Dear design office,

We are a public vocational training centre. Next year we want to give a small figure to visiting firms, prize-winning trainees and partner schools. It is a standing metal desk robot in the style of the old tin toys, posed by hand. It should show at a glance the trades we teach: machining, sheet-metal work and electronics. Nothing in it may be powered, so that it carries no battery or mains duties.

We will tender for 200 a year. The contract runs for one year only, so any tooling has to be recovered within it. Our ceiling is 300 euro each, delivered, tooling included.

The robot has to stand, arms down, in our presentation box, which is 240 mm high, 100 mm wide and 60 mm deep inside. We post many of them, so it may weigh 450 g at most.

The head, arms, hands and legs should move without tools and stay where they are put, still doing so after 5,000 movements of each joint. The legs should manage a step of at least 20 mm. In any pose it should stay upright on a base tilted by 8 degrees.

It will live indoors on desks and be picked up by everybody. It must take, without damage, 50 N pressed down on the head up to 10 mm forward of its middle, 10 N sideways on the middle of a hand, and 20 N at a hip. We want bare metal with no paint to chip, and no sharp edges. Our own staff should be able to replace a damaged arm with ordinary keys.

The bidders we invite are general precision-engineering firms. They have plastics moulding, printing, welding, machining, presswork and sheet-metal departments, and regular suppliers for castings, forgings, springs, circuit boards, rubber and surface treatment.

Please send us a proposal that we can put into the tender.

Kind regards,
Purchasing, Vocational Training Centre

## Design

**What the brief comes down to**

The box sets the envelope, and the post sets 450 g. The limbs weigh little, so rough handling sizes the joints. Three cases matter: 50 N on the front of the head, 10 N sideways on a hand, and the 8 degree tilt.

One year at 200 pieces decides the processes. A die or mould at, say, 15,000 euro would take 75 of the 300 euro. I therefore use no dedicated dies or moulds: sheet is laser cut and bent, blocks are milled from bar, round pieces are turned. This also shows the trades honestly. Electronics appears as a real circuit board on the chest, with a chip and tracks but no supply.

**Long legs for a short swing**

The obvious layout puts the hips under the torso. With about 50 mm from hip to ankle, a 20 mm step needs asin(10/50) = 11.5 degrees each way, and the feet would have to tilt as much.

Instead the legs run up inside the torso and hang on the shoulder line, 123.5 mm above the floor and 111.5 mm above the ankle screws. The same step then needs 5.1 degrees. The shell allows about 5.7 degrees each way, between its back wall and the tips of the lower board screws. That gives 2 × 111.5 × sin 5.65° = 22 mm.

One cross axis now carries both arms and both legs. A bronze pin on each side does both jobs. It screws into the outer lug of the shoulder block, passes through the leg and ends in the middle lug. If all 50 N came on one pin, the 16.2 mm between lugs gives 50 × 16.2 / 4 = 203 N mm, or 10 MPa in the 6 mm tip.

**Joints that keep their drag**

A screw tightened on a plain joint loses its grip with the first wear, and turning the limb can undo it. I press the faces together with bought wave springs. The larger one gives 32 N at 2 mm and is 3.8 mm long when free, so 0.1 mm of wear costs only 1.8 N. The same spring serves neck, shoulders and hips; a 12 N spring serves each elbow.

At a friction of 0.2 the joints slip at about these torques:

- **Shoulder:** 45 mN m. A level arm needs (5 g × 24 mm + 3 g × 60 mm) × g = 3 mN m.
- **Elbow:** 11 mN m. The 3 g hand needs less than 0.5 mN m.
- **Hips:** 55 mN m each. The head, about 100 g and 37 mm above the axis, asks 9 mN m at 14 degrees of lean. A full stride on heel and toe asks more: half the weight, 27.5 − 123.5 × sin 5.65° = 15.3 mm from the hip line, makes 4.1 / 2 × 15.3 = 31 mN m on each. A shorter stride asks more still, up to 4.1 / 2 × 27.5 = 56 mN m, so a very short one may slip shut unless the ankles are reset to lay the soles flat.
- **Neck:** 55 mN m. It turns about a nearly vertical axis, so weight hardly loads it.

The shoulder knob must not feel the arm's drag. It clamps a stainless sleeve whose hexagon sits in the pin, and the arm turns on that sleeve with 0.2 mm of end play. The price is a little wobble: pushed sideways, the arm tilts about a degree before it bears on the pin's step.

**A sideways push on the hand**

The load acts 61.7 mm from the shoulder: 10 × 61.7 = 617 N mm. The arm is 2 mm 6061-T6. Through its bore the section modulus is (6 × 2² + 1.5 × 1.6²) / 6 = 4.6 mm³, so the stress is at most 133 MPa against a yield near 275. At the elbow, 157 N mm on the rivet's solid 2.5 mm neck gives about 100 MPa. The same push at the jaw tips would nearly double that and come close to the rivet's yield, so this is a weak spot.

**Fifty newtons on the head**

The load first overcomes the hips. The torso leans on by 2.3 degrees until the legs meet the lower board screws, with about 12 N shared between them. The load then stands 15.6 mm forward of the shoulder line, still inside the soles, which reach 27.5 mm.

The neck journal is a bronze tube, 5.96 mm outside and 3.2 mm inside. It sees 50 × 14.4 = 720 N mm, or 38 MPa.

The ankles have to hold 50 × 15.6 = 780 N mm between them. A spring joint would need far more drag than a hand wants to turn. Each ankle is therefore clamped by two M3 screws, which need about 220 N of tension each. That costs tool-free posing at the ankles.

**A head that is not a solid block**

A folded head would look right, but 1 mm sheet holds only two pitches of an M3 thread, and the head needs four threads: nose, neck and two ears. I mill it from 6061 bar, 38 × 40 × 39 mm. Left solid it would be about 60 g heavier and take the robot from 420 to 480 g, over the limit. So it is hollowed from the front, and a laser-cut face plate closes it. The eyes are the heads of bought clinch standoffs.

**Torso and chest**

The shell is 1 mm stainless 304, 56 × 40 mm. Bent in one piece it would close round the brake's punch, so it is two halves butt-welded down the back. Its front lips step back 1.6 mm, and the 37 × 65 mm board lies flush. Clinch nuts behind the lips take the board screws. The milled shoulder block closes the top and holds neck and pins.

**Limbs**

Each leg is a channel in 1.2 mm 5052 sheet, open at the rear, formed over a mandrel and drilled in line afterwards. The feet are milled 6061, 25 × 55 mm. The hands are open spanners cut from the same 2 mm sheet as the arms. One turned 7075 knob serves ears and shoulders, four to a robot. The antenna is a coil of spring wire, so a knock bends it rather than breaking it.

**Assembly and repair**

1. Fit face, ears and neck to the head, then join it to the shoulder block with the neck screw from below.
2. Weld the shell, press in its nuts, lower the block in and fit four side screws.
3. Push each leg up into its pocket and screw its pin home with a 5 mm key.
4. Screw on the board, fit the arms with their knobs, and bond the antenna and its tip.

There are no cables. An arm comes off when its knob is unscrewed. Hand and upper arm are riveted, so they are replaced together.

**Check against the brief**

- **Box, 240 × 100 × 60 mm:** met; about 206 × 82 × 55 mm with the arms down.
- **450 g:** to be weighed; about 420 g, estimated from volumes.
- **Step of 20 mm:** met, 22 mm. Both soles lie flat in it once the ankles are reset with the key; otherwise it stands on a heel and a toe.
- **8 degree tilt in any pose:** missed in a stride set without the key. With the feet together and the legs upright it tips at about 14.8 degrees, or 14.4 with both arms forward. The ankle screws sit right under the shoulder line, so each ankle has to tilt by 5.65 degrees in the full stride; with the screws 3.6 mm further back, the front one would need 7.5. The gap between leg and foot is 1.0 mm in front and 1.3 mm behind, which gives about 6 degrees each way. Both soles can therefore be clamped flat in the full stride, where it tips at about 14 degrees. With a gap of 0.5 mm and feet 39 mm long I estimate 6.5 degrees there with the ankles clamped, and far less with them loose. Both legs can also lean together and carry the centre of mass up to 111.5 × sin 6.2° = 12 mm off the middle of the soles. Feet of 39 mm would then tip at about 4 degrees; those of 55 mm hold to atan((27.5 − 12) / 101) = 8.7 degrees. Both poses have to be tested on the tilted base. A stride set without the key still misses, so the buyer must say whether the key may be used for it. If it may not, an ankle joint has to be worked out that a hand can set and that still holds the 780 N mm; the model doesn't have one.
- **Moved without tools, poses kept:** met by calculation for head, arms, hands and legs, except that a very short stride on heel and toe may slip shut; the ankles need a 2.5 mm key.
- **5,000 movements:** to be tested.
- **50 N, 10 N and 20 N:** met by calculation, though the hips slip to their stops under the 50 N. Along the hip's axis, 20 N stays below the spring's 32 N. A handling test should confirm it.
- **Unpowered, trades visible:** met.
- **Bare metal, no paint:** met on the metal parts, with only a clear anodised layer on the aluminium; the board keeps its green mask, and the bronze will darken where it is touched.
- **No sharp edges:** to be checked by hand on the first pieces. Laser cutting leaves the sheet sharp, so the drawings call for the cut edges of shell, face plate and limbs to be broken on every robot, at the cost of some handwork.
- **Arm replaced with ordinary keys:** met; it needs no key at all.
- **300 euro:** not costed. Laser cutting, bar stock, shared knobs and shared springs serve it; the milled head and block work against it. Parts, handwork, the legs' mandrel, the welding block and delivery have to be costed before this goes into the tender.

design.py (build123d, millimetres) builds the pieces and their assembly, and ends with product, the parts list, where each made piece names the folder of its shop programs. Its other words: bodies: what moves as one, the first standing still; joins: how the copies of a body hold; joints: a tree, each at 0 in the pose drawn; holds_by: the pair that keeps a setting, or hand, or load; lifted: off the floor for this move; stops: copies that meet at the end of a range; order: each copy with the way it comes from, and how far; show: about six seconds of the product at work; yearly: how many are made in a year; spec: the ratings, loads, sizes and flows of such a product; tools: tool points with their payload.

FILE: design.py
"""Poseable desk robot in the style of the old tin toys. It has no drives and is posed by hand
wave springs hold neck, shoulders, elbows and hips, and screws clamp the ankles."""
import math

from build123d import *

# Pose, degrees; limbs count forward from hanging, right side first
LEAN = 3.4  # the torso leans forward on the hips
HEAD_TURN = -3
SHOULDER_POSE = (7, 122)
ELBOW_POSE = (-1, 34)

# M3 (ISO 4762 screws, ISO 273 clearance)
M3, M3_PITCH, M3_CORE, M3_CLEAR, M3_LOOSE = 3, 0.5, 2.5, 3.2, 3.4
DRILL_PAST = 1.5  # a blind tap drill goes this far past the thread
DRILL_ANGLE = 118
SCREW_HEAD_D, SCREW_HEAD_H = 5.5, 3
SHORT_SCREW, LONG_SCREW, NECK_SCREW = 5, 6, 20  # lengths
LEAD_IN = 0.3
RUN = 0.04  # taken off a shaft that turns or slides in a reamed hole

# Crest-to-crest wave springs, drawn as plain rings at their fitted height
# With a friction of 0.2 they slip at 45 mN m in a shoulder, 55 in the neck and in a hip, and 11 in an elbow
SPRING_ID, SPRING_OD, SPRING_H, SPRING_WELL_D = 7.2, 8.9, 2, 9.6  # free 3.8, 32 N
ELBOW_SPRING_ID, ELBOW_SPRING_OD, ELBOW_SPRING_H, ELBOW_WELL_D = 4.5, 5.7, 0.75, 6  # free 1.5, 12 N

# The cross axis, on which both arms and both legs turn; heights in the torso count from it
AXIS_Z = 123.5

# Torso shell: two halves, butt-welded down the back and ground flush
TORSO_W, TORSO_D = 56, 40
SHELL_T, SHELL_R = 1, 1
SHELL_H, SEAM_Z = 65.5, 2.5
JOGGLE_X, JOGGLE_ANGLE = 19, 17  # the lips step back by the board's thickness, with room for the brake's die between the two bends
LIP_X = 9.5  # where the lips end behind the board
TAB_W, TAB_R = 35, 7.5
SIDE_SCREW_Y, SIDE_SCREW_Z = 13, 5.6
SHELL_PIN_HOLE = 12.6
NUT_D, NUT_H, NUT_SHANK_D, NUT_SHANK_H = 6.3, 1.5, 4.2, 0.9  # M3 self-clinching nut

# Shoulder block
BLOCK_H, BLOCK_EDGE_R = 10, 2
TAB_PLAY = 0.2
LUG_W, LUG_DROP, LUG_R, END_LUG_X = 18, 9, 1, 22.5  # three lugs below the seam carry the shoulder pins
LEG_POCKET_W, LEG_POCKET_Z, LEG_POCKET_R = 17, 7.3, 3.2  # stops and centres the round head of a leg for its pin
SIDE_THREAD = 5.5  # depth
NECK_WALL = 5  # length of the neck's bearing
SLIDE_D, SLIDE_T = 12, 0.5  # nylon washer between middle lug and leg

# Shoulder pin: it screws home in the end lug with a 5 mm hexagon key, and the leg turns on its shank and tip
PIN_FLANGE_D, PIN_FLANGE_T, PIN_STEP_D = 17, 2.5, 13
PIN_BACK = 0.5  # the flange stands off the shell
PIN_SEAT_D = 15  # bears on the shell
PIN_M, PIN_PITCH, PIN_RELIEF_D, PIN_RELIEF_W = 12, 1, 10.6, 1.5  # M12 x 1 and its relief
PIN_D, JOURNAL_D, PIVOT_D = 10, 6, 5.5  # bores for its shank, for its tip and the neck, and for the shoulder sleeve
PIN_TIP_X = 3.5  # the neck screw passes between the two tips
TIP_LEAD_IN, SHANK_LEAD_IN = 1.2, 0.5  # they find the bores of the leg
PILOT_D, PILOT_H = 7, 1.5  # centres the hip spring
SOCKET_AF, SOCKET_HEX_H, SOCKET_D, SOCKET_H = 5.02, 3.5, 5.1, 4.2  # takes the key, and then the shoulder sleeve
UNDERCUT_D = 6.2  # the broach runs out here and its chips fall free, so the sleeve seats on a clean floor
KNOB_THREAD = 5.5  # depth under the socket

# Shoulder sleeve: the arm turns on it. Its hexagon keys it to the pin, so the arm's drag doesn't reach the knob that clamps it.
# It is still in the arm and 2.4 deep in the socket when the spring is free.
SLEEVE_FLANGE_D, SLEEVE_FLANGE_T = 6.8, 0.6
SLEEVE_AF, SLEEVE_END_D, SLEEVE_END_H = 4.96, 4.8, 0.9
SHOULDER_PLAY = 0.2  # end play, so that the knob never clamps the arm; pushed sideways, the arm tilts and bears on the pin's step

# Knob: two ears, two shoulders
KNOB_D, KNOB_H, KNOB_CHAMFER = 9.3, 4, 0.5
COLLAR_D, COLLAR_H = 6.4, 2.8
KNURLS, KNURL_ROWS, KNURL_PITCH, KNURL_DEPTH = 30, 6, 1, 0.3  # diamond knurl, DIN 82 RGE 1
STEM_L, RELIEF_D, RELIEF_W = 13, 2.3, 1  # M3 stem

# Arms
ARM_X, ARM_T, ARM_L = 32, 2, 46
ARM_TOP_R, ARM_END_R, ARM_FLANK_R = 6.5, 7.5, 200
HUB_D, HUB_T, HUB_LEAD_IN = 7, 1.6, 0.15  # spot face for the sleeve's flange; it takes out the scatter of the sheet
ARM_GAP = 0.25  # air between upper arm and hand; twice the scatter of the sheet
HAND_W, HAND_L, WRIST_L = 25.5, 31, 13
JAW_AF, JAW_ROOT, JAW_ANGLE, HAND_R = 13, 15.7, 30, 0.8

# Elbow rivet: a semi-tubular shoulder rivet. Its hollow tail flares at 1.4 kN at most;
# that is 115 MPa in the journal, half its yield, and less than the 1.9 kN that the arm bears under the shoulder.
RIVET_HEAD_D, RIVET_SET_D = 5.2, 3.4  # countersinks in hand and upper arm
RIVET_D, RIVET_HOLE_D = 4, 2.6  # holes in hand and upper arm
RIVET_TAIL_D = 2.5
RIVET_BORE_D, RIVET_BORE_H = 1.8, 0.7  # a solid tail would swell the journal as it is set, so it is hollow
FLARE_T = 0.3  # the tail's wall, thinned by flaring

# Neck
NECK_D, NECK_H, NECK_CHAMFER = 11, 5.3, 0.2
SPIGOT_D, SPIGOT_H = 8, 2  # locates in the head
NECK_WASHER_D, NECK_WASHER_T = 9, 0.8  # ISO 7093 M3

# Head; heights count from its underside
HEAD_W, HEAD_D, HEAD_H = 38, 40, 39
HEAD_R, HEAD_EDGE_R, CHIN = 14, 3, 2.5
EAR_Z = 19.8
NECK_THREAD = 8.5  # depth
CAVITY_LEDGE, CAVITY_DEPTH, CAVITY_R = 1.3, 12, 3.2
HOLLOW_DEPTH, HOLLOW_R = 37, 4.2  # the cavity runs on round a rib that takes the neck screw
NOSE_BOSS_D, NOSE_THREAD = 7, 6.5

# Face; heights count from the nose
NOSE_Z = 17.3
FACE_W, FACE_TOP, FACE_BOTTOM, FACE_T = 28.6, 16.7, -14.2, 1.2
FACE_TOP_R, FACE_BOTTOM_R, FACE_PLAY = 9.3, 3.5, 0.15
EYE_X, EYE_Y = 7.4, 5.8
EYE_AF, EYE_PROUD, EYE_D, EYE_L, EYE_SINK = 6.4, 0.2, 5.4, 8, 0.4  # M3 self-clinching standoff
EYE_GRIP = 0.08  # the sheet that flows under its head is drawn as interference
MOUTH_W, TOOTH_W = 23.2, 2
LIP_TOP, LIP_BOTTOM = (-6.5, -5.9), (-10.2, -8.7)  # each lip's height in the middle and at the last tooth
MOUTH_CORNER_Y, MOUTH_CORNER_R = -7.1, 0.8
LIP_TOP_R, LIP_BOTTOM_R = 3, 4  # the lips' arcs into the corner

# Antenna
WIRE_D, COIL_D, COIL_FOOT_D, COIL_PITCH = 0.3, 4.5, 7.5, 1.1
SHUT_PITCH = 0.35
SEAT_DEPTH, BOND_GAP = 1.5, 0.1  # the lowest coils are set in the head with epoxy
SEAT_TURNS, FOOT_TURNS, FLARE_TURNS, STEM_TURNS, GRIP_TURNS = 4, 2, 6, 12.5, 2
TIP_D, TIP_RIM, TIP_H = 7.2, 0.5, 1.9
TIP_SPIGOT_H = 1.2  # set in the top coils with epoxy

# Chest board; places count from its middle
BOARD_W, BOARD_H, BOARD_T, BOARD_GAP = 37, 65, 1.6, 0.3
BOARD_HOLES = (29.5, 47.5)
CHIP_Y = 14.4  # the board machine places the chip
LEAD_PITCH = 0.8  # QFP-64, 14 x 14

# Legs and feet; heights count from the floor
LEG_X, LEG_W, LEG_T, LEG_R = 14.3, 15, 1.2, 1.2
LEG_FRONT, LEG_TOP = -9.4, AXIS_Z + 1  # they run up inside the torso to the cross axis
HIP_R = 7  # each flange ends in a round head about that axis
HIP_PLAY = 0.1  # on the bores, which are drilled in line
ANKLE_GAP = 1  # under the leg's front edge; the calf starts 1.3 above the foot. The soles can lie flat in the full stride, and the legs lean hardly further
CALF = [(13.2, 9.3), (13, 15), (11.6, 22), (9.9, 27.5), (9.3, 32), (9.8, 37), (11.3, 44.5), (12.6, 57)]  # rear edge, (y, z)
THIGH = [(12.6, 75), (HIP_R, AXIS_Z)]  # the same edge inside the torso
KNEE_Z, KNEE_W, KNEE_H = 32, 7.5, 10.2
ANKLE_Y, ANKLE_Z = 0, 12  # right under the cross axis, so that a stride tilts both ankles alike
FOOT_W, FOOT_L, FOOT_H, FOOT_R, FOOT_BEVEL = 25, 55, 8, 4.5, 2.5
BOSS_H, BOSS_REAR, BOSS_R, BOSS_PLAY, BOSS_GAP = 8, 9, 2, 0.15, 0.5  # the foot's boss inside the leg; the gap is in front of it

# Worked out from the sizes above
SHELL_BOTTOM = SEAM_Z - SHELL_H
LIP_Y = BOARD_T - TORSO_D / 2
JOGGLE_RUN = BOARD_T / math.tan(math.radians(JOGGLE_ANGLE))
BOARD_Z = SEAM_Z - BOARD_GAP - BOARD_H / 2
BOARD_SCREWS = [(a * BOARD_HOLES[0] / 2, BOARD_Z + b * BOARD_HOLES[1] / 2) for b in (1, -1) for a in (-1, 1)]
BLOCK_TOP = SEAM_Z + BLOCK_H
TAB_X = TORSO_W / 2 - SHELL_T
MID_LUG_X = LEG_X - LEG_W / 2 - SLIDE_T
HIP_SPRING_X = LEG_X - LEG_W / 2 + LEG_T
PIN_TIP, PIN_SHOULDER, PIN_THREAD_END, PIN_WELL, PIN_TOP = (  # along the pin, from the shell's outer face
    x - TORSO_W / 2 for x in (PIN_TIP_X, HIP_SPRING_X + SPRING_H, END_LUG_X, ARM_X - SPRING_H, ARM_X - SHOULDER_PLAY))
PIN_FLOOR = PIN_WELL - SOCKET_H
SLEEVE_L = HUB_T + SPRING_H + SOCKET_H
SLEEVE_FLAT_L = SOCKET_H + 0.5
WELL_DEPTH = ELBOW_SPRING_H - ARM_GAP
JOURNAL_L = NECK_WALL + SPRING_H
EAR_WALL = (HEAD_W - FACE_W) / 2 + CAVITY_LEDGE
LEG_BOTTOM = FOOT_H + ANKLE_GAP
BOSS_W = LEG_W - 2 * LEG_T - 2 * BOSS_PLAY
BOSS_FRONT = LEG_FRONT + LEG_T + BOSS_GAP
BEND_K = 0.38
LEG_BEND = math.pi / 2 * (LEG_R + BEND_K * LEG_T)


def arch(width, bottom, top, top_r, bottom_r=0):
    """An upright outline with rounded upper corners, and lower ones if a radius is given."""
    with BuildSketch() as outline:
        with Locations((0, bottom)):
            Rectangle(width, top - bottom, align=(Align.CENTER, Align.MIN))
        fillet(outline.vertices().group_by(Axis.Y)[-1], top_r)
        if bottom_r:
            fillet(outline.vertices().group_by(Axis.Y)[0], bottom_r)
    return outline.sketch


def face_outline(grow=0.0):
    return arch(FACE_W + 2 * grow, FACE_BOTTOM - grow, FACE_TOP + grow, FACE_TOP_R + grow, max(FACE_BOTTOM_R + grow, CAVITY_R))


def tab_outline(grow=0.0):
    return arch(TAB_W + 2 * grow, -LUG_DROP - 1, SEAM_Z + TAB_R + grow, TAB_R + grow)


def bore(d, depth, lead_in=LEAD_IN):
    """A flat-bottomed hole with a lead-in, down from each current location."""
    Cylinder(d / 2, depth, align=(Align.CENTER, Align.CENTER, Align.MAX), mode=Mode.SUBTRACT)
    if lead_in:
        Cone(d / 2, d / 2 + lead_in, lead_in, align=(Align.CENTER, Align.CENTER, Align.MAX), mode=Mode.SUBTRACT)


def tapped(depth):
    """A blind M3 thread and its tap drill, down from each current location."""
    bore(M3, depth, 0)
    bore(M3_CORE, depth + DRILL_PAST, 0)


def turned(profile):
    """The half section (radius, height) of a round piece, ready to revolve about Z."""
    with BuildSketch(Plane.XZ) as section:
        with BuildLine():
            Polyline(*profile, close=True)
        make_face()
    return section.sketch


def hollow_outline():
    with BuildSketch() as outline:
        add(arch(FACE_W - 2 * CAVITY_LEDGE, FACE_BOTTOM + CAVITY_LEDGE, FACE_TOP - CAVITY_LEDGE, FACE_TOP_R - CAVITY_LEDGE))
        Circle(NOSE_BOSS_D / 2, mode=Mode.SUBTRACT)
        Rectangle(NOSE_BOSS_D, NOSE_Z, align=(Align.CENTER, Align.MAX), mode=Mode.SUBTRACT)
        fillet(outline.vertices().group_by(Axis.Y)[0], HOLLOW_R)
    return outline.sketch


def make_head():
    face = Plane.XZ.offset(HEAD_D / 2).shift_origin((0, -HEAD_D / 2, NOSE_Z))
    with BuildPart() as head:
        extrude(Plane.XZ * arch(HEAD_W, 0, HEAD_H, HEAD_R), HEAD_D / 2, both=True)
        fillet([e for f in head.faces().filter_by(Axis.Y) for e in f.edges() if e.center().Z > 1], HEAD_EDGE_R)
        chamfer(head.faces().sort_by(Axis.Z)[0].edges(), CHIN)
        extrude(face * face_outline(FACE_PLAY), -FACE_T, mode=Mode.SUBTRACT)
        with BuildSketch(face):  # cavity round the nose boss
            add(face_outline(-CAVITY_LEDGE))
            Circle(NOSE_BOSS_D / 2, mode=Mode.SUBTRACT)
        extrude(amount=-CAVITY_DEPTH, mode=Mode.SUBTRACT)
        extrude(face * hollow_outline(), HOLLOW_DEPTH, dir=(0, 1, 0), mode=Mode.SUBTRACT)
        with Locations(face.offset(-FACE_T)):
            tapped(NOSE_THREAD)
        with Locations(*[Plane((s * HEAD_W / 2, 0, EAR_Z), z_dir=(s, 0, 0)) for s in (-1, 1)]):
            bore(M3, EAR_WALL + 1, 0)
        with Locations(Plane((0, 0, 0), z_dir=(0, 0, -1))):
            bore(SPIGOT_D, SPIGOT_H + 0.3)
            tapped(NECK_THREAD)
        with Locations((0, 0, HEAD_H)):
            bore(COIL_FOOT_D + 2 * BOND_GAP, SEAT_DEPTH)
    return head.part


def mouth_outline():
    """A smile, parted into six openings by five teeth."""
    x = 4.5 * TOOTH_W
    with BuildSketch() as mouth:
        with BuildLine():
            for middle, end in (LIP_TOP, LIP_BOTTOM):
                ThreePointArc((-x, end), (0, middle), (x, end))
            for s in (-1, 1):
                RadiusArc((s * x, LIP_TOP[1]), (s * MOUTH_W / 2, MOUTH_CORNER_Y), s * LIP_TOP_R)
                RadiusArc((s * MOUTH_W / 2, MOUTH_CORNER_Y), (s * x, LIP_BOTTOM[1]), s * LIP_BOTTOM_R)
        make_face()
        fillet([v for v in mouth.vertices() if abs(v.X) > x + 1], MOUTH_CORNER_R)
        with GridLocations(2 * TOOTH_W, 1, 5, 1):
            Rectangle(TOOTH_W, FACE_W, mode=Mode.SUBTRACT)
    return mouth.sketch


def make_face_plate():
    with BuildPart() as plate:
        with BuildSketch():
            add(face_outline())
            add(mouth_outline(), mode=Mode.SUBTRACT)
            Circle(M3_CLEAR / 2, mode=Mode.SUBTRACT)
            with Locations((-EYE_X, EYE_Y), (EYE_X, EYE_Y)):
                Circle(EYE_D / 2, mode=Mode.SUBTRACT)
        extrude(amount=FACE_T)
    return plate.part


def make_eye():
    with BuildPart() as eye:
        with BuildSketch():  # only the part of the head that stays above the sheet is drawn
            RegularPolygon(EYE_AF / 2, 6, major_radius=False, rotation=30)
        extrude(amount=EYE_PROUD)
        Cylinder((EYE_D + EYE_GRIP) / 2, EYE_L, align=(Align.CENTER, Align.CENTER, Align.MAX))
        with Locations((0, 0, EYE_PROUD)):
            bore(M3, EYE_L + EYE_PROUD, EYE_SINK)
    return eye.part


def knob_profile():
    top, c = COLLAR_H + KNOB_H, KNOB_CHAMFER
    return [(0, -STEM_L), (M3 / 2 - 0.4, -STEM_L), (M3 / 2, 0.4 - STEM_L), (M3 / 2, -RELIEF_W), (RELIEF_D / 2, -RELIEF_W),
            (RELIEF_D / 2, 0), (COLLAR_D / 2, 0), (COLLAR_D / 2, COLLAR_H),
            (KNOB_D / 2 - c, COLLAR_H), (KNOB_D / 2, COLLAR_H + c), (KNOB_D / 2, top - c), (KNOB_D / 2 - c, top), (0, top)]


def make_knob():
    root, shape = KNOB_D / 2 - KNURL_DEPTH, knob_profile()
    rise = KNOB_CHAMFER - KNURL_DEPTH
    with BuildPart() as diamond:
        for r, size in ((root - 0.05, 0.95), (KNOB_D / 2, 0.2)):
            across, along = size * math.pi * root / KNURLS, size * KNURL_PITCH / 2
            with BuildSketch(Plane.YZ.offset(r)):
                Polygon((across, 0), (0, along), (-across, 0), (0, -along), align=None)
        loft(ruled=True)
    rows = [Location((0, 0, COLLAR_H + KNOB_H / 2 + (k - (KNURL_ROWS - 1) / 2) * KNURL_PITCH / 2), (0, 0, (k + 0.5) * 180 / KNURLS)) for k in range(KNURL_ROWS)]
    with BuildPart() as knob:
        revolve(turned([*shape[:9], (root, COLLAR_H + rise), (root, COLLAR_H + KNOB_H - rise), *shape[11:]]), Axis.Z)
        with Locations(*rows):
            with PolarLocations(0, KNURLS):
                add(diamond.part)
    return knob.part


def antenna_coils():
    """(centre-line radius, pitch) of each half turn, from the foot up."""
    foot, stem = (COIL_FOOT_D - WIRE_D) / 2, (COIL_D - WIRE_D) / 2
    steps = 2 * FLARE_TURNS
    flare = [stem + (foot - stem) * (1 - (k + 1) / (steps + 1)) ** 1.4 for k in range(steps)]
    return ([(foot, SHUT_PITCH)] * (2 * SEAT_TURNS) + [(r, COIL_PITCH) for r in [foot] * (2 * FOOT_TURNS) + flare + [stem] * int(2 * STEM_TURNS)]
            + [(stem, SHUT_PITCH)] * (2 * GRIP_TURNS))


def antenna_points(per_half=6):
    coils = antenna_coils()
    x, z = coils[0][0], WIRE_D / 2
    points = [(x, 0, z)]
    for k, (r, pitch) in enumerate(coils):
        way = (-1) ** k
        for i in range(1, per_half + 1):
            a = math.pi * i / per_half
            points.append((x + way * r * (math.cos(a) - 1), way * r * math.sin(a), z + pitch / 2 * i / per_half))
        x, z = points[-1][0], points[-1][2]
    return points


def make_antenna():
    with BuildPart() as antenna:
        with BuildLine():
            path = Spline(*antenna_points())
        with BuildSketch(Plane(path @ 0, z_dir=path % 0)):
            Circle(WIRE_D / 2)
        sweep(is_frenet=True)
    return antenna.part


def tip_profile():
    r = COIL_D / 2 - WIRE_D - BOND_GAP
    return [(0, -TIP_SPIGOT_H), (r - LEAD_IN, -TIP_SPIGOT_H), (r, LEAD_IN - TIP_SPIGOT_H), (r, 0), (COIL_D / 2, 0),
            (TIP_D / 2, TIP_H - TIP_RIM), (TIP_D / 2, TIP_H), (0, TIP_H)]


def make_antenna_tip():
    with BuildPart() as tip:
        revolve(turned(tip_profile()), Axis.Z)
    return tip.part


def neck_profile():
    journal, spigot, top, c = (JOURNAL_D - RUN) / 2, (SPIGOT_D - RUN) / 2, NECK_H + SPIGOT_H, LEAD_IN
    return [(M3_CLEAR / 2, -JOURNAL_L), (journal - c, -JOURNAL_L), (journal, c - JOURNAL_L), (journal, 0), (NECK_D / 2, 0),
            (NECK_D / 2, NECK_H - NECK_CHAMFER), (NECK_D / 2 - NECK_CHAMFER, NECK_H), (spigot, NECK_H),
            (spigot, top - c), (spigot - c, top), (M3_CLEAR / 2, top)]


def make_neck():
    with BuildPart() as neck:  # screwed tight to the head; its journal turns in the shoulder block
        revolve(turned(neck_profile()), Axis.Z)
    return neck.part


def make_shoulder_block():
    ends = [Plane((s * TAB_X, 0, 0), x_dir=(0, s, 0), z_dir=(s, 0, 0)) for s in (-1, 1)]
    with BuildPart() as block:
        with BuildSketch(Plane.YZ):
            add(arch(TORSO_D, SEAM_Z - 1, BLOCK_TOP, BLOCK_H))
        extrude(amount=TORSO_W / 2, both=True)
        fillet([e for f in block.faces().filter_by(Axis.X) for e in f.edges() if e.center().Z > SEAM_Z - 0.9], BLOCK_EDGE_R)
        split(bisect_by=Plane.XY.offset(SEAM_Z))
        with BuildSketch(Plane.XY.offset(SEAM_Z)):  # lugs
            RectangleRounded(2 * MID_LUG_X, LUG_W, LUG_R)
            with GridLocations(TAB_X + END_LUG_X, 1, 2, 1):
                RectangleRounded(TAB_X - END_LUG_X, LUG_W, LUG_R)
        extrude(amount=-SEAM_Z - LUG_DROP)
        chamfer(block.edges().group_by(Axis.Z)[0], LEAD_IN)
        with BuildSketch(Plane.XY.offset(SEAM_Z)):  # pockets for the heads of the legs
            with GridLocations(MID_LUG_X + END_LUG_X, 1, 2, 1):
                RectangleRounded(END_LUG_X - MID_LUG_X, LEG_POCKET_W, LEG_POCKET_R)
        extrude(amount=LEG_POCKET_Z - SEAM_Z, mode=Mode.SUBTRACT)
        for end in ends:
            extrude(end * tab_outline(TAB_PLAY), SHELL_T, mode=Mode.SUBTRACT)
            with Locations(end):
                bore(PIN_M, TAB_X - END_LUG_X, 0)
                with Locations((0, 0, MID_LUG_X - TAB_X)):
                    bore(JOURNAL_D, MID_LUG_X)
                with Locations((-SIDE_SCREW_Y, SIDE_SCREW_Z), (SIDE_SCREW_Y, SIDE_SCREW_Z)):
                    tapped(SIDE_THREAD)
        with Locations(Plane((0, 0, -LUG_DROP), x_dir=(1, 0, 0), z_dir=(0, 0, -1))):
            bore(SPRING_WELL_D, LUG_DROP + BLOCK_TOP - NECK_WALL)
        with Locations((0, 0, BLOCK_TOP)):
            bore(JOURNAL_D, NECK_WALL)
    return block.part


def make_left_shell():
    x, y, slip = TORSO_W / 2, TORSO_D / 2, SHELL_T * math.tan(math.radians(JOGGLE_ANGLE / 2))
    outer = [(LIP_X, LIP_Y), (JOGGLE_X, LIP_Y), (JOGGLE_X + JOGGLE_RUN, -y), (x, -y), (x, y), (0, y)]
    inward = [(0, SHELL_T), (slip, SHELL_T), (slip, SHELL_T), (-SHELL_T, SHELL_T), (-SHELL_T, -SHELL_T), (0, -SHELL_T)]
    inner = [(a + da, b + db) for (a, b), (da, db) in zip(outer, inward)]
    hollow, round_side = [outer[1], *inner[2:5]], [inner[1], *outer[2:5]]
    side = Plane.YZ.offset(TAB_X)
    with BuildPart() as shell:  # from its lip behind the board to the middle of a plain back
        with BuildSketch(Plane.XY.offset(SHELL_BOTTOM)) as plan:
            with BuildLine():
                Polyline(*outer, *reversed(inner), close=True)
            make_face()
            for corners, radius in ((hollow, SHELL_R), (round_side, SHELL_R + SHELL_T)):
                fillet([v for v in plan.vertices() if any(math.dist((v.X, v.Y), c) < 0.01 for c in corners)], radius)
        extrude(amount=SHELL_H, dir=(0, 0, 1))
        extrude(side * tab_outline(), SHELL_T)
        with Locations(side.offset(SHELL_T)):
            bore(SHELL_PIN_HOLE, SHELL_T, 0)
            with Locations((-SIDE_SCREW_Y, SIDE_SCREW_Z), (SIDE_SCREW_Y, SIDE_SCREW_Z)):
                bore(M3_LOOSE, SHELL_T, 0)
        with Locations(Plane.XZ.offset(-LIP_Y)):
            with Locations(*[screw for screw in BOARD_SCREWS if screw[0] > 0]):
                bore(NUT_SHANK_D, SHELL_T, 0)
    return shell.part


def make_right_shell():
    return mirror(make_left_shell(), Plane.YZ)


def pin_profile():
    """Tip and shank, thread, its relief, seat and flange, and step: five runs, from the inner end outward."""
    tip, shank, pilot = (JOURNAL_D - RUN) / 2, (PIN_D - RUN) / 2, PILOT_D / 2
    crest, root, seat, flange, step = (d / 2 for d in (PIN_M, PIN_RELIEF_D, PIN_SEAT_D, PIN_FLANGE_D, PIN_STEP_D))
    front, c = PIN_BACK + PIN_FLANGE_T, LEAD_IN
    return ([(tip - TIP_LEAD_IN, PIN_TIP), (tip, PIN_TIP + TIP_LEAD_IN), (tip, PIN_SHOULDER - PILOT_H), (pilot, PIN_SHOULDER - PILOT_H + pilot - tip),
             (pilot, PIN_SHOULDER), (shank - SHANK_LEAD_IN, PIN_SHOULDER), (shank, PIN_SHOULDER + SHANK_LEAD_IN), (shank, PIN_THREAD_END)],
            [(root, PIN_THREAD_END), (crest, PIN_THREAD_END + crest - root)],
            [(crest, -PIN_RELIEF_W), (root, -PIN_RELIEF_W), (root, 0)],
            [(seat, 0), (seat, PIN_BACK), (flange - c, PIN_BACK), (flange, PIN_BACK + c)],
            [(flange, front - c), (flange - c, front), (step, front), (step, PIN_TOP - c), (step - c, PIN_TOP)])


def make_shoulder_pin():
    with BuildPart() as pin:
        revolve(turned([(0, PIN_TIP), *sum(pin_profile(), []), (0, PIN_TOP)]), Axis.Z)
        with Locations((0, 0, PIN_TOP)):
            bore(SPRING_WELL_D, PIN_TOP - PIN_WELL, 0)
        with Locations((0, 0, PIN_WELL)):
            bore(SOCKET_D, SOCKET_H, 0.2)
        with BuildSketch(Plane.XY.offset(PIN_WELL)):
            RegularPolygon(SOCKET_AF / 2, 6, major_radius=False)
        extrude(amount=-SOCKET_HEX_H, mode=Mode.SUBTRACT)
        with Locations((0, 0, PIN_WELL - SOCKET_HEX_H)):
            bore(UNDERCUT_D, SOCKET_H - SOCKET_HEX_H, 0)
        with Locations((0, 0, PIN_FLOOR)):
            tapped(KNOB_THREAD)
    return pin.part


def sleeve_profile():
    """z = 0 is the underside of the flange."""
    end, journal, flange, hole = SLEEVE_END_D / 2, (PIVOT_D - RUN) / 2, SLEEVE_FLANGE_D / 2, M3_CLEAR / 2
    step = SLEEVE_END_H - SLEEVE_L
    return [(hole, -SLEEVE_L), (end - 0.2, -SLEEVE_L), (end, 0.2 - SLEEVE_L), (end, step), (journal, step + journal - end),
            (journal, 0), (flange, 0), (flange, SLEEVE_FLANGE_T), (hole, SLEEVE_FLANGE_T)]


def make_shoulder_sleeve():
    with BuildPart() as sleeve:
        revolve(turned(sleeve_profile()), Axis.Z)
        with BuildSketch(Plane.XY.offset(-SLEEVE_L)):
            Circle(SLEEVE_FLANGE_D / 2)
            RegularPolygon(SLEEVE_AF / 2, 6, major_radius=False, mode=Mode.SUBTRACT)
        extrude(amount=SLEEVE_FLAT_L, mode=Mode.SUBTRACT)
    return sleeve.part


def arm_outline():
    """Two round ends, joined by flanks that are tangent to both."""
    a, b = ARM_FLANK_R - ARM_TOP_R, ARM_FLANK_R - ARM_END_R
    x = (a * a - b * b + ARM_L**2) / (2 * ARM_L)
    centre, elbow = Vector(x, -math.sqrt(a * a - x * x)), Vector(ARM_L, 0)
    top, end = -centre.normalized() * ARM_TOP_R, elbow + (elbow - centre).normalized() * ARM_END_R
    with BuildSketch() as outline:
        with BuildLine():
            RadiusArc(top, end, ARM_FLANK_R)
            mirror(about=Plane.XZ)
            ThreePointArc(top, (-ARM_TOP_R, 0), (top.X, -top.Y))
            ThreePointArc(end, (ARM_L + ARM_END_R, 0), (end.X, -end.Y))
        make_face()
    return outline.sketch


def make_upper_arm():
    with BuildPart() as arm:
        extrude(arm_outline(), ARM_T, dir=(0, 0, 1))
        with Locations((0, 0, ARM_T)):
            bore(HUB_D, ARM_T - HUB_T, 0)
        with Locations((0, 0, HUB_T)):
            bore(PIVOT_D, HUB_T, HUB_LEAD_IN)
        with Locations((ARM_L, 0, ARM_T)):
            bore(ELBOW_WELL_D, WELL_DEPTH, 0)
        with Locations(Plane((ARM_L, 0, 0), z_dir=(0, 0, -1))):
            bore(RIVET_HOLE_D, ARM_T, (RIVET_SET_D - RIVET_HOLE_D) / 2)
    return arm.part


def hand_outline():
    """An open spanner."""
    slope, jaw, side = math.tan(math.radians(JAW_ANGLE)), JAW_AF / 2, HAND_W / 2
    half = [(0, ARM_END_R), (WRIST_L, ARM_END_R), (WRIST_L + (side - ARM_END_R) * slope, side), (HAND_L, side),
            (HAND_L - (side - jaw) * slope, jaw), (JAW_ROOT + jaw * slope, jaw), (JAW_ROOT, 0)]
    with BuildSketch() as outline:
        with BuildLine():
            Polyline(*half)
            mirror(about=Plane.XZ)
            CenterArc((0, 0), ARM_END_R, 90, 180)
        make_face()
        fillet([v for v in outline.vertices() if v.X > 1], HAND_R)
    return outline.sketch


def make_hand():
    with BuildPart() as hand:
        extrude(hand_outline(), ARM_T, dir=(0, 0, 1))
        with Locations((0, 0, ARM_T)):
            bore(RIVET_D, ARM_T, (RIVET_HEAD_D - RIVET_D) / 2)
    return hand.part


def rivet_profile():
    """As set, from the floor of the hollow round the flare to the head: z = 0 is the inner face of the upper arm."""
    top, shoulder, shank, tail = 2 * ARM_T + ARM_GAP, ARM_T - WELL_DEPTH, (RIVET_D - RUN) / 2, RIVET_TAIL_D / 2
    head, hollow, mouth = RIVET_HEAD_D / 2 - 0.1, RIVET_BORE_D / 2, RIVET_SET_D / 2 - FLARE_T * math.sqrt(2)
    return [(0, RIVET_BORE_H + hollow / math.tan(math.radians(DRILL_ANGLE / 2))), (hollow, RIVET_BORE_H),
            (hollow, mouth - hollow), (mouth, 0), (RIVET_SET_D / 2, 0), (tail, RIVET_SET_D / 2 - tail),
            (tail, shoulder), (shank, shoulder), (shank, top - 0.1 - head + shank), (head, top - 0.1), (head, top), (0, top)]


def make_elbow_rivet():
    with BuildPart() as rivet:  # the shoulder sets the wave spring's height
        revolve(turned(rivet_profile()), Axis.Z)
    return rivet.part


def make_board():
    with BuildPart() as board:
        with BuildSketch():
            Rectangle(BOARD_W, BOARD_H)
            with GridLocations(*BOARD_HOLES, 2, 2):
                Circle(M3_CLEAR / 2, mode=Mode.SUBTRACT)
        extrude(amount=BOARD_T)
    return board.part


def flange_outline():
    """A leg's side, in (y, z), from its front face to its rear edge."""
    with BuildSketch() as outline:
        with BuildLine():
            Spline(*CALF, THIGH[0], tangents=((0, 1), (-0.06, 1)))
            Line(*THIGH)
            head = CenterArc((0, AXIS_Z), HIP_R, 0, 180 - math.degrees(math.asin((LEG_TOP - AXIS_Z) / HIP_R)))
            Polyline(head @ 1, (LEG_FRONT, LEG_TOP), (LEG_FRONT, LEG_BOTTOM), CALF[0])
        make_face()
        fillet([v for v in outline.vertices() if v.X > 0 and v.Y < LEG_BOTTOM + 1], 1)
    return outline.sketch


def knee_cut():
    """The oval knee hole of the flat blank, as it lies round the bend at +x."""
    corner = Vector(LEG_W / 2 - LEG_T - LEG_R, LEG_FRONT + LEG_T + LEG_R, KNEE_Z)
    near, deep = LEG_R / 2, LEG_T + LEG_R
    with BuildPart() as cut:
        for k in range(5):
            a, along = math.radians(22.5 * k - 90), (k / 4 - 0.5) * LEG_BEND
            out = Vector(math.cos(a), math.sin(a))
            with BuildSketch(Plane(corner + out * near, x_dir=out, z_dir=(out.Y, -out.X, 0))):
                Rectangle(deep, KNEE_H * math.sqrt(1 - (2 * along / KNEE_W) ** 2), align=(Align.MIN, Align.CENTER))
        loft()
        for out, away in ((Vector(0, -1), Vector(-1, 0)), (Vector(1, 0), Vector(0, 1))):
            with BuildSketch(Plane(corner + out * near, x_dir=away, z_dir=out)):
                with Locations((-LEG_BEND / 2, 0)):
                    Ellipse(KNEE_W / 2, KNEE_H / 2)
                split(bisect_by=Plane.YZ)
            extrude(amount=deep)
    return cut.solids()


def make_left_leg():
    with BuildPart() as leg:
        with BuildSketch(Plane.XY.offset(FOOT_H)):  # a channel, open at the back
            with Locations((0, LEG_FRONT)):
                RectangleRounded(LEG_W, TORSO_D, LEG_R + LEG_T, align=(Align.CENTER, Align.MIN))
            with Locations((0, LEG_FRONT + LEG_T)):
                RectangleRounded(LEG_W - 2 * LEG_T, TORSO_D, LEG_R, align=(Align.CENTER, Align.MIN), mode=Mode.SUBTRACT)
        extrude(amount=AXIS_Z + 2 * HIP_R - FOOT_H)
        extrude(Plane.YZ * flange_outline(), LEG_W, both=True, mode=Mode.INTERSECT)
        for part in knee_cut():
            add([part, part.mirror(Plane.YZ)], mode=Mode.SUBTRACT)
        for s, d in ((1, PIN_D), (-1, JOURNAL_D)):  # the pin's shank passes the outer flange; its spring bears on the inner one
            side = Plane((s * LEG_W / 2, 0, 0), x_dir=(0, s, 0), z_dir=(s, 0, 0))
            with Locations(Plane((s * (LEG_W - LEG_T) / 2 + LEG_T / 2, 0, AXIS_Z), z_dir=(1, 0, 0))):
                bore(d + HIP_PLAY, LEG_T)
            with Locations(side * Pos(s * ANKLE_Y, ANKLE_Z)):
                bore(M3_CLEAR, LEG_T, 0)
    return leg.part


def make_right_leg():
    return mirror(make_left_leg(), Plane.YZ)


def make_foot():
    with BuildPart() as foot:
        with BuildSketch():
            RectangleRounded(FOOT_W, FOOT_L, FOOT_R)
        extrude(amount=FOOT_H)
        chamfer(foot.edges().group_by(Axis.Z)[-1], FOOT_BEVEL)
        with BuildSketch(Plane.XY.offset(FOOT_H)):  # boss
            with Locations((0, (BOSS_FRONT + BOSS_REAR) / 2)):
                RectangleRounded(BOSS_W, BOSS_REAR - BOSS_FRONT, BOSS_R)
        extrude(amount=BOSS_H)
        chamfer(foot.edges().group_by(Axis.Z)[-1], 0.5)
        with Locations((0, ANKLE_Y, ANKLE_Z)):
            Cylinder(M3 / 2, BOSS_W, rotation=(0, 90, 0), mode=Mode.SUBTRACT)
    return foot.part


def make_screw(length):
    """ISO 4762 M3."""
    with BuildPart() as screw:
        revolve(turned([(0, -length), (M3 / 2 - 0.35, -length), (M3 / 2, 0.35 - length), (M3 / 2, 0), (SCREW_HEAD_D / 2, 0),
                        (SCREW_HEAD_D / 2, SCREW_HEAD_H - 0.3), (SCREW_HEAD_D / 2 - 0.3, SCREW_HEAD_H), (0, SCREW_HEAD_H)]), Axis.Z)
        with BuildSketch(Plane.XY.offset(SCREW_HEAD_H)):
            RegularPolygon(1.25, 6, major_radius=False)
        extrude(amount=-1.65, mode=Mode.SUBTRACT)
    return screw.part


def make_washer(inside, outside, thickness):
    with BuildPart() as washer:
        with BuildSketch():
            Circle(outside / 2)
            Circle(inside / 2, mode=Mode.SUBTRACT)
        extrude(amount=thickness)
    return washer.part


def make_clinch_nut():
    with BuildPart() as nut:
        revolve(turned([(M3 / 2, -NUT_SHANK_H), (NUT_SHANK_D / 2, -NUT_SHANK_H), (NUT_SHANK_D / 2, 0), (NUT_D / 2, 0), (NUT_D / 2, NUT_H), (M3 / 2, NUT_H)]), Axis.Z)
    return nut.part


# Frames; SIDES are the robot's right (-x) and left (+x)
SIDES = (-1, 1)
TORSO = Location((0, 0, AXIS_Z), (LEAN, 0, 0))
HEAD = TORSO * Location((0, 0, BLOCK_TOP + NECK_H), (0, 0, HEAD_TURN))
FACE = HEAD * Location((0, -HEAD_D / 2, NOSE_Z), (90, 0, 0))
CHEST = TORSO * Location((0, LIP_Y, BOARD_Z), (90, 0, 0))
NECK_END = TORSO * Location((0, 0, BLOCK_TOP - JOURNAL_L), (180, 0, 0))


def outward(side, x, y=0.0, z=0.0):
    """A place on that side whose own z points outward and whose own x points down."""
    return Location(Plane((side * x, y, z), x_dir=(0, 0, -1), z_dir=(side, 0, 0)))

ARMS = [TORSO * Rot(-a, 0, 0) * outward(s, ARM_X) for s, a in zip(SIDES, SHOULDER_POSE)]
ELBOWS = [arm * Pos(ARM_L, 0, 0) for arm in ARMS]
HANDS = [elbow * Location((0, 0, ARM_T + ARM_GAP), (0, 0, -s * a)) for elbow, s, a in zip(ELBOWS, SIDES, ELBOW_POSE)]

if __name__ == "__main__":
    knob, eye, pin, arm, hand, rivet = make_knob(), make_eye(), make_shoulder_pin(), make_upper_arm(), make_hand(), make_elbow_rivet()
    sleeve, foot, nut, short_screw, long_screw = make_shoulder_sleeve(), make_foot(), make_clinch_nut(), make_screw(SHORT_SCREW), make_screw(LONG_SCREW)
    spring, elbow_spring = make_washer(SPRING_ID, SPRING_OD, SPRING_H), make_washer(ELBOW_SPRING_ID, ELBOW_SPRING_OD, ELBOW_SPRING_H)
    slide = make_washer(JOURNAL_D + 0.4, SLIDE_D, SLIDE_T)
    antenna_top = antenna_points()[-1][2] + WIRE_D / 2
    assembly = Compound(children=[
        TORSO * make_right_shell(),  # Right torso shell-1
        TORSO * make_left_shell(),  # Left torso shell-1
        *[TORSO * Location((x, LIP_Y + SHELL_T, z), (-90, 0, 0)) * nut for x, z in BOARD_SCREWS],  # Clinch nut
        TORSO * make_shoulder_block(),  # Shoulder block-1
        *[TORSO * outward(s, TORSO_W / 2, y, SIDE_SCREW_Z) * short_screw for s in SIDES for y in (-SIDE_SCREW_Y, SIDE_SCREW_Y)],  # Shell screw
        *[TORSO * outward(s, TORSO_W / 2) * pin for s in SIDES],  # Shoulder pin
        CHEST * make_board(),  # Chest board-1
        *[TORSO * Location((x, LIP_Y - BOARD_T, z), (90, 0, 0)) * short_screw for x, z in BOARD_SCREWS],  # Board screw
        TORSO * Pos(0, 0, BLOCK_TOP) * make_neck(),  # Neck-1
        TORSO * Pos(0, 0, BLOCK_TOP - JOURNAL_L) * spring,  # Neck wave spring-1
        NECK_END * make_washer(M3_CLEAR, NECK_WASHER_D, NECK_WASHER_T),  # Neck washer-1
        NECK_END * Pos(0, 0, NECK_WASHER_T) * make_screw(NECK_SCREW),  # Neck screw-1
        HEAD * make_head(),  # Head-1
        FACE * Pos(0, 0, -FACE_T) * make_face_plate(),  # Face plate-1
        *[FACE * Pos(s * EYE_X, EYE_Y) * eye for s in SIDES],  # Eye
        FACE * long_screw,  # Nose screw-1
        *[HEAD * outward(s, HEAD_W / 2, 0, EAR_Z) * knob for s in SIDES],  # Knob
        HEAD * Pos(0, 0, HEAD_H - SEAT_DEPTH) * make_antenna(),  # Antenna-1
        HEAD * Pos(0, 0, HEAD_H - SEAT_DEPTH + antenna_top) * make_antenna_tip(),  # Antenna tip-1
        *[TORSO * outward(s, ARM_X - SPRING_H) * spring for s in SIDES],  # Shoulder wave spring
        *[place * arm for place in ARMS],  # Upper arm
        *[TORSO * outward(s, ARM_X + HUB_T) * sleeve for s in SIDES],  # Shoulder sleeve
        *[TORSO * outward(s, ARM_X + HUB_T + SLEEVE_FLANGE_T) * knob for s in SIDES],  # Knob
        *[place * Pos(0, 0, ARM_T - WELL_DEPTH) * elbow_spring for place in ELBOWS],  # Elbow wave spring
        *[place * hand for place in HANDS],  # Hand
        *[place * rivet for place in ELBOWS],  # Elbow rivet
        *[TORSO * outward(s, MID_LUG_X) * slide for s in SIDES],  # Hip slide washer
        *[TORSO * outward(s, HIP_SPRING_X) * spring for s in SIDES],  # Hip wave spring
        Pos(-LEG_X, 0, 0) * make_right_leg(),  # Right leg-1
        Pos(LEG_X, 0, 0) * make_left_leg(),  # Left leg-1
        *[Pos(s * LEG_X, 0, 0) * foot for s in SIDES],  # Foot
        *[Pos(s * LEG_X, 0, 0) * outward(t, LEG_W / 2, ANKLE_Y, ANKLE_Z) * long_screw for s in SIDES for t in SIDES],  # Ankle screw
    ])


def spot(place, x=0.0, y=0.0, z=0.0):
    return list((place * Pos(x, y, z)).position)


def way(place, x, y, z):
    return list((place * Pos(x, y, z)).position - place.position)


def made(folder, material, finish, **more):
    return {"folder": folder, "material": material, "finish": finish, **more}


def thread(male, start, end, d=M3, pitch=M3_PITCH):
    return {"male": male, "d": d, "pitch": pitch, "from": start, "to": end}


def put(names, towards, travel):
    return {"put": names, "from": towards, "travel": travel}


BAR, HARD_BAR, SHEET, SATIN = "aluminium 6061-T6", "aluminium 7075-T6", "aluminium 5052-H32", "aluminium"
SHELL_SHEET = "stainless steel 304"
WAVE_SPRING = {"bought": "crest-to-crest wave spring, bore 9.5, shaft 7, free 3.8, 32 N at 2", "material": "stainless spring steel 301", "finish": "stainless steel", "grams": 0.15}
ACROSS, UP, DOWN, FRONT = [1, 0, 0], way(TORSO, 0, 0, 1), way(TORSO, 0, 0, -1), way(TORSO, 0, -1, 0)
LIMBS = [(1, "right", -1), (2, "left", 1)]
HIP_RANGE = [-9, 2.3]  # from the back wall to the tip of the lower board screw
ANKLE_RANGE = [-6, 6.1]  # until the leg's lower edge stands on the foot

product = {
    "name": "Desk robot",
    "yearly": 200,
    "pieces": {
        "Right torso shell": made("right_shell", SHELL_SHEET, "stainless steel"),
        "Left torso shell": made("left_shell", SHELL_SHEET, "stainless steel"),
        "Shoulder block": made("shoulder_block", BAR, SATIN, threads=[thread(False, [s * TAB_X, 0, 0], [s * END_LUG_X, 0, 0], PIN_M, PIN_PITCH) for s in SIDES]),
        "Shoulder pin": made("shoulder_pin", "phosphor bronze", "bronze", threads=[
            thread(True, [0, 0, -PIN_RELIEF_W], [0, 0, PIN_THREAD_END], PIN_M, PIN_PITCH), thread(False, [0, 0, PIN_FLOOR], [0, 0, PIN_FLOOR - KNOB_THREAD])]),
        "Shoulder sleeve": made("shoulder_sleeve", "stainless steel 303", "stainless steel"),
        "Chest board": made("chest_board", "FR4", "#0b7565 plastic"),
        "Neck": made("neck", "phosphor bronze", "bronze"),
        "Head": made("head", BAR, SATIN, threads=[thread(False, [s * HEAD_W / 2, 0, EAR_Z], [s * (HEAD_W / 2 - EAR_WALL), 0, EAR_Z]) for s in SIDES]),
        "Face plate": made("face_plate", SHEET, SATIN),
        "Knob": made("knob", HARD_BAR, SATIN, threads=[thread(True, [0, 0, -RELIEF_W], [0, 0, -STEM_L])]),
        "Antenna": made("antenna", "stainless spring steel 301", "stainless steel", flexible=True),
        "Antenna tip": made("antenna_tip", "stainless steel 303", "stainless steel"),
        "Upper arm": made("upper_arm", BAR, SATIN),
        "Hand": made("hand", BAR, SATIN),
        "Elbow rivet": made("elbow_rivet", "stainless steel 304", "stainless steel", set=True),
        "Right leg": made("right_leg", SHEET, SATIN),
        "Left leg": made("left_leg", SHEET, SATIN),
        "Foot": made("foot", BAR, SATIN),
        "Eye": {"bought": "self-clinching standoff M3 x 8, hexagon head 6.4", "material": "stainless steel 303", "finish": "stainless steel", "grams": 1},
        "Clinch nut": {"bought": "CLINCH M3", "material": "hardened stainless steel A286", "finish": "stainless steel"},  # the kind that is sold to clinch into 304
        "Shell screw": {"bought": f"ISO4762 M3x{SHORT_SCREW}", "finish": "stainless steel"},
        "Board screw": {"bought": f"ISO4762 M3x{SHORT_SCREW}", "finish": "stainless steel"},
        "Nose screw": {"bought": f"ISO4762 M3x{LONG_SCREW}", "finish": "stainless steel"},
        "Ankle screw": {"bought": f"ISO4762 M3x{LONG_SCREW}", "finish": "stainless steel"},
        "Neck screw": {"bought": f"ISO4762 M3x{NECK_SCREW}", "finish": "stainless steel"},
        "Neck washer": {"bought": "large washer ISO 7093 M3", "material": "stainless steel 304", "finish": "stainless steel", "grams": 0.35},
        "Neck wave spring": WAVE_SPRING,
        "Hip wave spring": WAVE_SPRING,
        "Shoulder wave spring": WAVE_SPRING,
        "Elbow wave spring": {**WAVE_SPRING, "bought": "crest-to-crest wave spring, bore 6, shaft 4, free 1.5, 12 N at 0.75", "grams": 0.04},
        "Hip slide washer": {"bought": "self-adhesive nylon washer 6.4 x 12 x 0.5", "material": "PA6", "finish": "white plastic", "grams": 0.05},
    },
    "bodies": {
        "torso": ["Right torso shell-1", "Left torso shell-1"],
        "head": ["Head-1", "Face plate-1", "Eye-1", "Eye-2", "Nose screw-1", "Knob-1", "Knob-2", "Antenna-1", "Antenna tip-1", "Neck-1", "Neck washer-1", "Neck screw-1"],
        **{f"{name} arm": [f"Upper arm-{n}", f"Elbow rivet-{n}", f"Elbow wave spring-{n}"] for n, name, s in LIMBS},
        **{f"{name} hand": [f"Hand-{n}"] for n, name, s in LIMBS},
        **{f"{name} leg": [f"{name.title()} leg-1"] for n, name, s in LIMBS},
        **{f"{name} foot": [f"Foot-{n}", f"Ankle screw-{2 * n - 1}", f"Ankle screw-{2 * n}"] for n, name, s in LIMBS},
    },
    # Neck screw, shoulder pins, ankle screws and ears go in with a removable thread locker, which is not listed as a join
    "joins": [
        ["Right torso shell-1", "Left torso shell-1", "weld"],  # TIG without filler, clamped round a copper-backed block of the shell's inside size
        *[[f"Clinch nut-{n + k}", f"{name.title()} torso shell-1", "press"] for n, name, s in LIMBS for k in (0, 2)],
        *[[f"Eye-{n}", "Face plate-1", "press"] for n in (1, 2)],
        *[[f"Hip slide washer-{n}", "Shoulder block-1", "glue"] for n in (1, 2)],
        *[[f"Elbow rivet-{n}", f"Upper arm-{n}", "stake"] for n in (1, 2)],
        ["Antenna-1", "Head-1", "glue"],
        ["Antenna tip-1", "Antenna-1", "glue"],
    ],
    "joints": [
        {"name": "neck", "type": "hinge", "on": "torso", "moves": "head", "at": spot(HEAD), "axis": UP, "holds_by": ["Neck wave spring-1", "Neck washer-1"]},
        *[{"name": f"{name} shoulder", "type": "hinge", "on": "torso", "moves": f"{name} arm", "at": spot(ARMS[n - 1]), "axis": [-1, 0, 0],
           "holds_by": [f"Shoulder wave spring-{n}", f"Upper arm-{n}"]} for n, name, s in LIMBS],
        *[{"name": f"{name} elbow", "type": "hinge", "on": f"{name} arm", "moves": f"{name} hand", "at": spot(HANDS[n - 1]), "axis": [-1, 0, 0],
           "holds_by": [f"Elbow wave spring-{n}", f"Hand-{n}"]} for n, name, s in LIMBS],
        *[{"name": f"{name} hip", "type": "hinge", "on": "torso", "moves": f"{name} leg", "at": [s * LEG_X, 0, AXIS_Z], "axis": [-1, 0, 0], "range": HIP_RANGE,
           "lifted": True, "holds_by": [f"Hip wave spring-{n}", f"{name.title()} leg-1"]} for n, name, s in LIMBS],
        # An ankle is set with its two screws eased, and clamped by both; holds_by names one of them
        *[{"name": f"{name} ankle", "type": "hinge", "on": f"{name} leg", "moves": f"{name} foot", "at": [s * LEG_X, ANKLE_Y, ANKLE_Z], "axis": [-1, 0, 0],
           "range": ANKLE_RANGE, "lifted": True, "holds_by": [f"Ankle screw-{2 * n}", f"{name.title()} leg-1"]} for n, name, s in LIMBS],
    ],
    "stops": [
        *[{"joint": f"{name} hip", "at": at, "between": [f"{name.title()} leg-1", other]}
          for n, name, s in LIMBS for at, other in zip(HIP_RANGE, (f"{name.title()} torso shell-1", f"Board screw-{n + 2}"))],
        *[{"joint": f"{name} ankle", "at": at, "between": [f"{name.title()} leg-1", f"Foot-{n}"]} for n, name, s in LIMBS for at in ANKLE_RANGE],
    ],
    "tools": [{"on": f"Hand-{n}", "at": spot(HANDS[n - 1], HAND_L), "payload_kg": 0} for n, name, s in LIMBS],
    # No rails, drivers or cables: nothing is powered, and the chest board with its dummy chip is an ornament.
    "order": [
        {"group": "face", "steps": [{"put": ["Face plate-1"]}, put(["Eye-1", "Eye-2"], way(FACE, 0, 0, 1), 15)]},
        {"group": "head", "steps": [
            {"put": ["Head-1"]},
            put(["@face"], way(FACE, 0, 0, 1), 20),
            put(["Nose screw-1"], way(FACE, 0, 0, 1), 15),
            *[put([f"Knob-{n}"], way(HEAD, s, 0, 0), 15) for n, name, s in LIMBS],
            put(["Neck-1"], DOWN, 15),
            put(["Shoulder block-1"], DOWN, 20),
            put(["Neck wave spring-1"], DOWN, 25),
            put(["Neck washer-1"], DOWN, 25),
            put(["Neck screw-1"], DOWN, 40),
            *[{"put": [f"Hip slide washer-{n}"], "path": [[4 * s, 0, 0], way(TORSO, 0, 0, -25)]} for n, name, s in LIMBS]]},
        *[{"group": f"{name} pin", "steps": [{"put": [f"Shoulder pin-{n}"]}, put([f"Hip wave spring-{n}"], [-s, 0, 0], 12)]} for n, name, s in LIMBS],
        *[{"group": f"{name} leg", "steps": [
            {"put": [f"Foot-{n}"]},
            put([f"{name.title()} leg-1"], [0, 0, 1], 15),
            put([f"Ankle screw-{2 * n - 1}"], [-1, 0, 0], 15),
            put([f"Ankle screw-{2 * n}"], ACROSS, 15)]} for n, name, s in LIMBS],
        *[{"group": f"{name} arm", "steps": [
            {"put": [f"Upper arm-{n}"]},
            *[put([f"{piece}-{n}"], [s, 0, 0], 10) for piece in ("Elbow wave spring", "Hand", "Elbow rivet", "Shoulder sleeve")]]} for n, name, s in LIMBS],
        {"put": ["Right torso shell-1"]},
        put(["Left torso shell-1"], ACROSS, 10),
        {"put": [f"Clinch nut-{n}" for n in range(1, 5)], "path": [way(TORSO, 0, 8, 0), way(TORSO, 0, 0, 80)]},
        put(["@head"], UP, 25),
        *[put([f"Shell screw-{2 * n - 1}", f"Shell screw-{2 * n}"], [s, 0, 0], 12) for n, name, s in LIMBS],
        # A leg is pushed up until its head stops in the pocket, within 0.65 of the axis; its pin finds the bores from 0.85 off.
        # The pin's thread has taken two turns before the hip spring bears, and it is tightened on the shell with 1.5 N m.
        *[step for n, name, s in LIMBS for step in (put([f"@{name} leg"], DOWN, 80), put([f"@{name} pin"], [s, 0, 0], 30))],
        put(["Chest board-1"], FRONT, 15),
        put([f"Board screw-{n}" for n in range(1, 5)], FRONT, 15),
        *[put([piece], [s, 0, 0], 20) for n, name, s in LIMBS for piece in (f"Shoulder wave spring-{n}", f"@{name} arm", f"Knob-{n + 2}")],
        put(["Antenna-1"], UP, 10),
        put(["Antenna tip-1"], UP, 10),
    ],
    "show": [
        {"move": {"neck": -35, "left elbow": 30}, "seconds": 0.7},
        {"move": {"left elbow": -30}, "seconds": 0.5},
        {"move": {"left elbow": 30}, "seconds": 0.5},
        {"move": {"neck": 35, "left shoulder": -140, "left elbow": -15, "right shoulder": 180, "right elbow": -30}, "seconds": 1.5},
        {"move": {"right elbow": 40}, "seconds": 0.5},
        {"move": {"neck": 0, "right shoulder": 20, "right elbow": 35, "right hip": -8.8, "left hip": 2, "right ankle": 2, "left ankle": -2}, "seconds": 1},
        {"move": {"right shoulder": -25, "left shoulder": -95, "right hip": 2, "left hip": -8.8, "right ankle": -2, "left ankle": 2}, "seconds": 0.8},
        {"move": {"right shoulder": 0, "right elbow": 0, "left shoulder": 0, "left elbow": 0, "right hip": 0, "left hip": 0, "right ankle": 0, "left ankle": 0}, "seconds": 1},
    ],
    # The centre of mass is 101 high: it tips at 14.8 degrees as drawn, and at 14.4 with both arms stretched forward.
    # Both soles can be clamped flat in the full stride; with the ankles left square it stands on a heel and a toe.
    # It carries nothing; the loads are those of rough handling.
    "spec": {"grams": 420, "loads": [
        {"on": "Head-1", "newtons": 50, "way": [0, 0, -1], "at": spot(HEAD, 0, -10, HEAD_H)},
        {"on": "Hand-1", "newtons": 10, "way": [-1, 0, 0], "at": spot(HANDS[0], JAW_ROOT)},
        {"joint": "right hip", "newtons": 20}]},
}
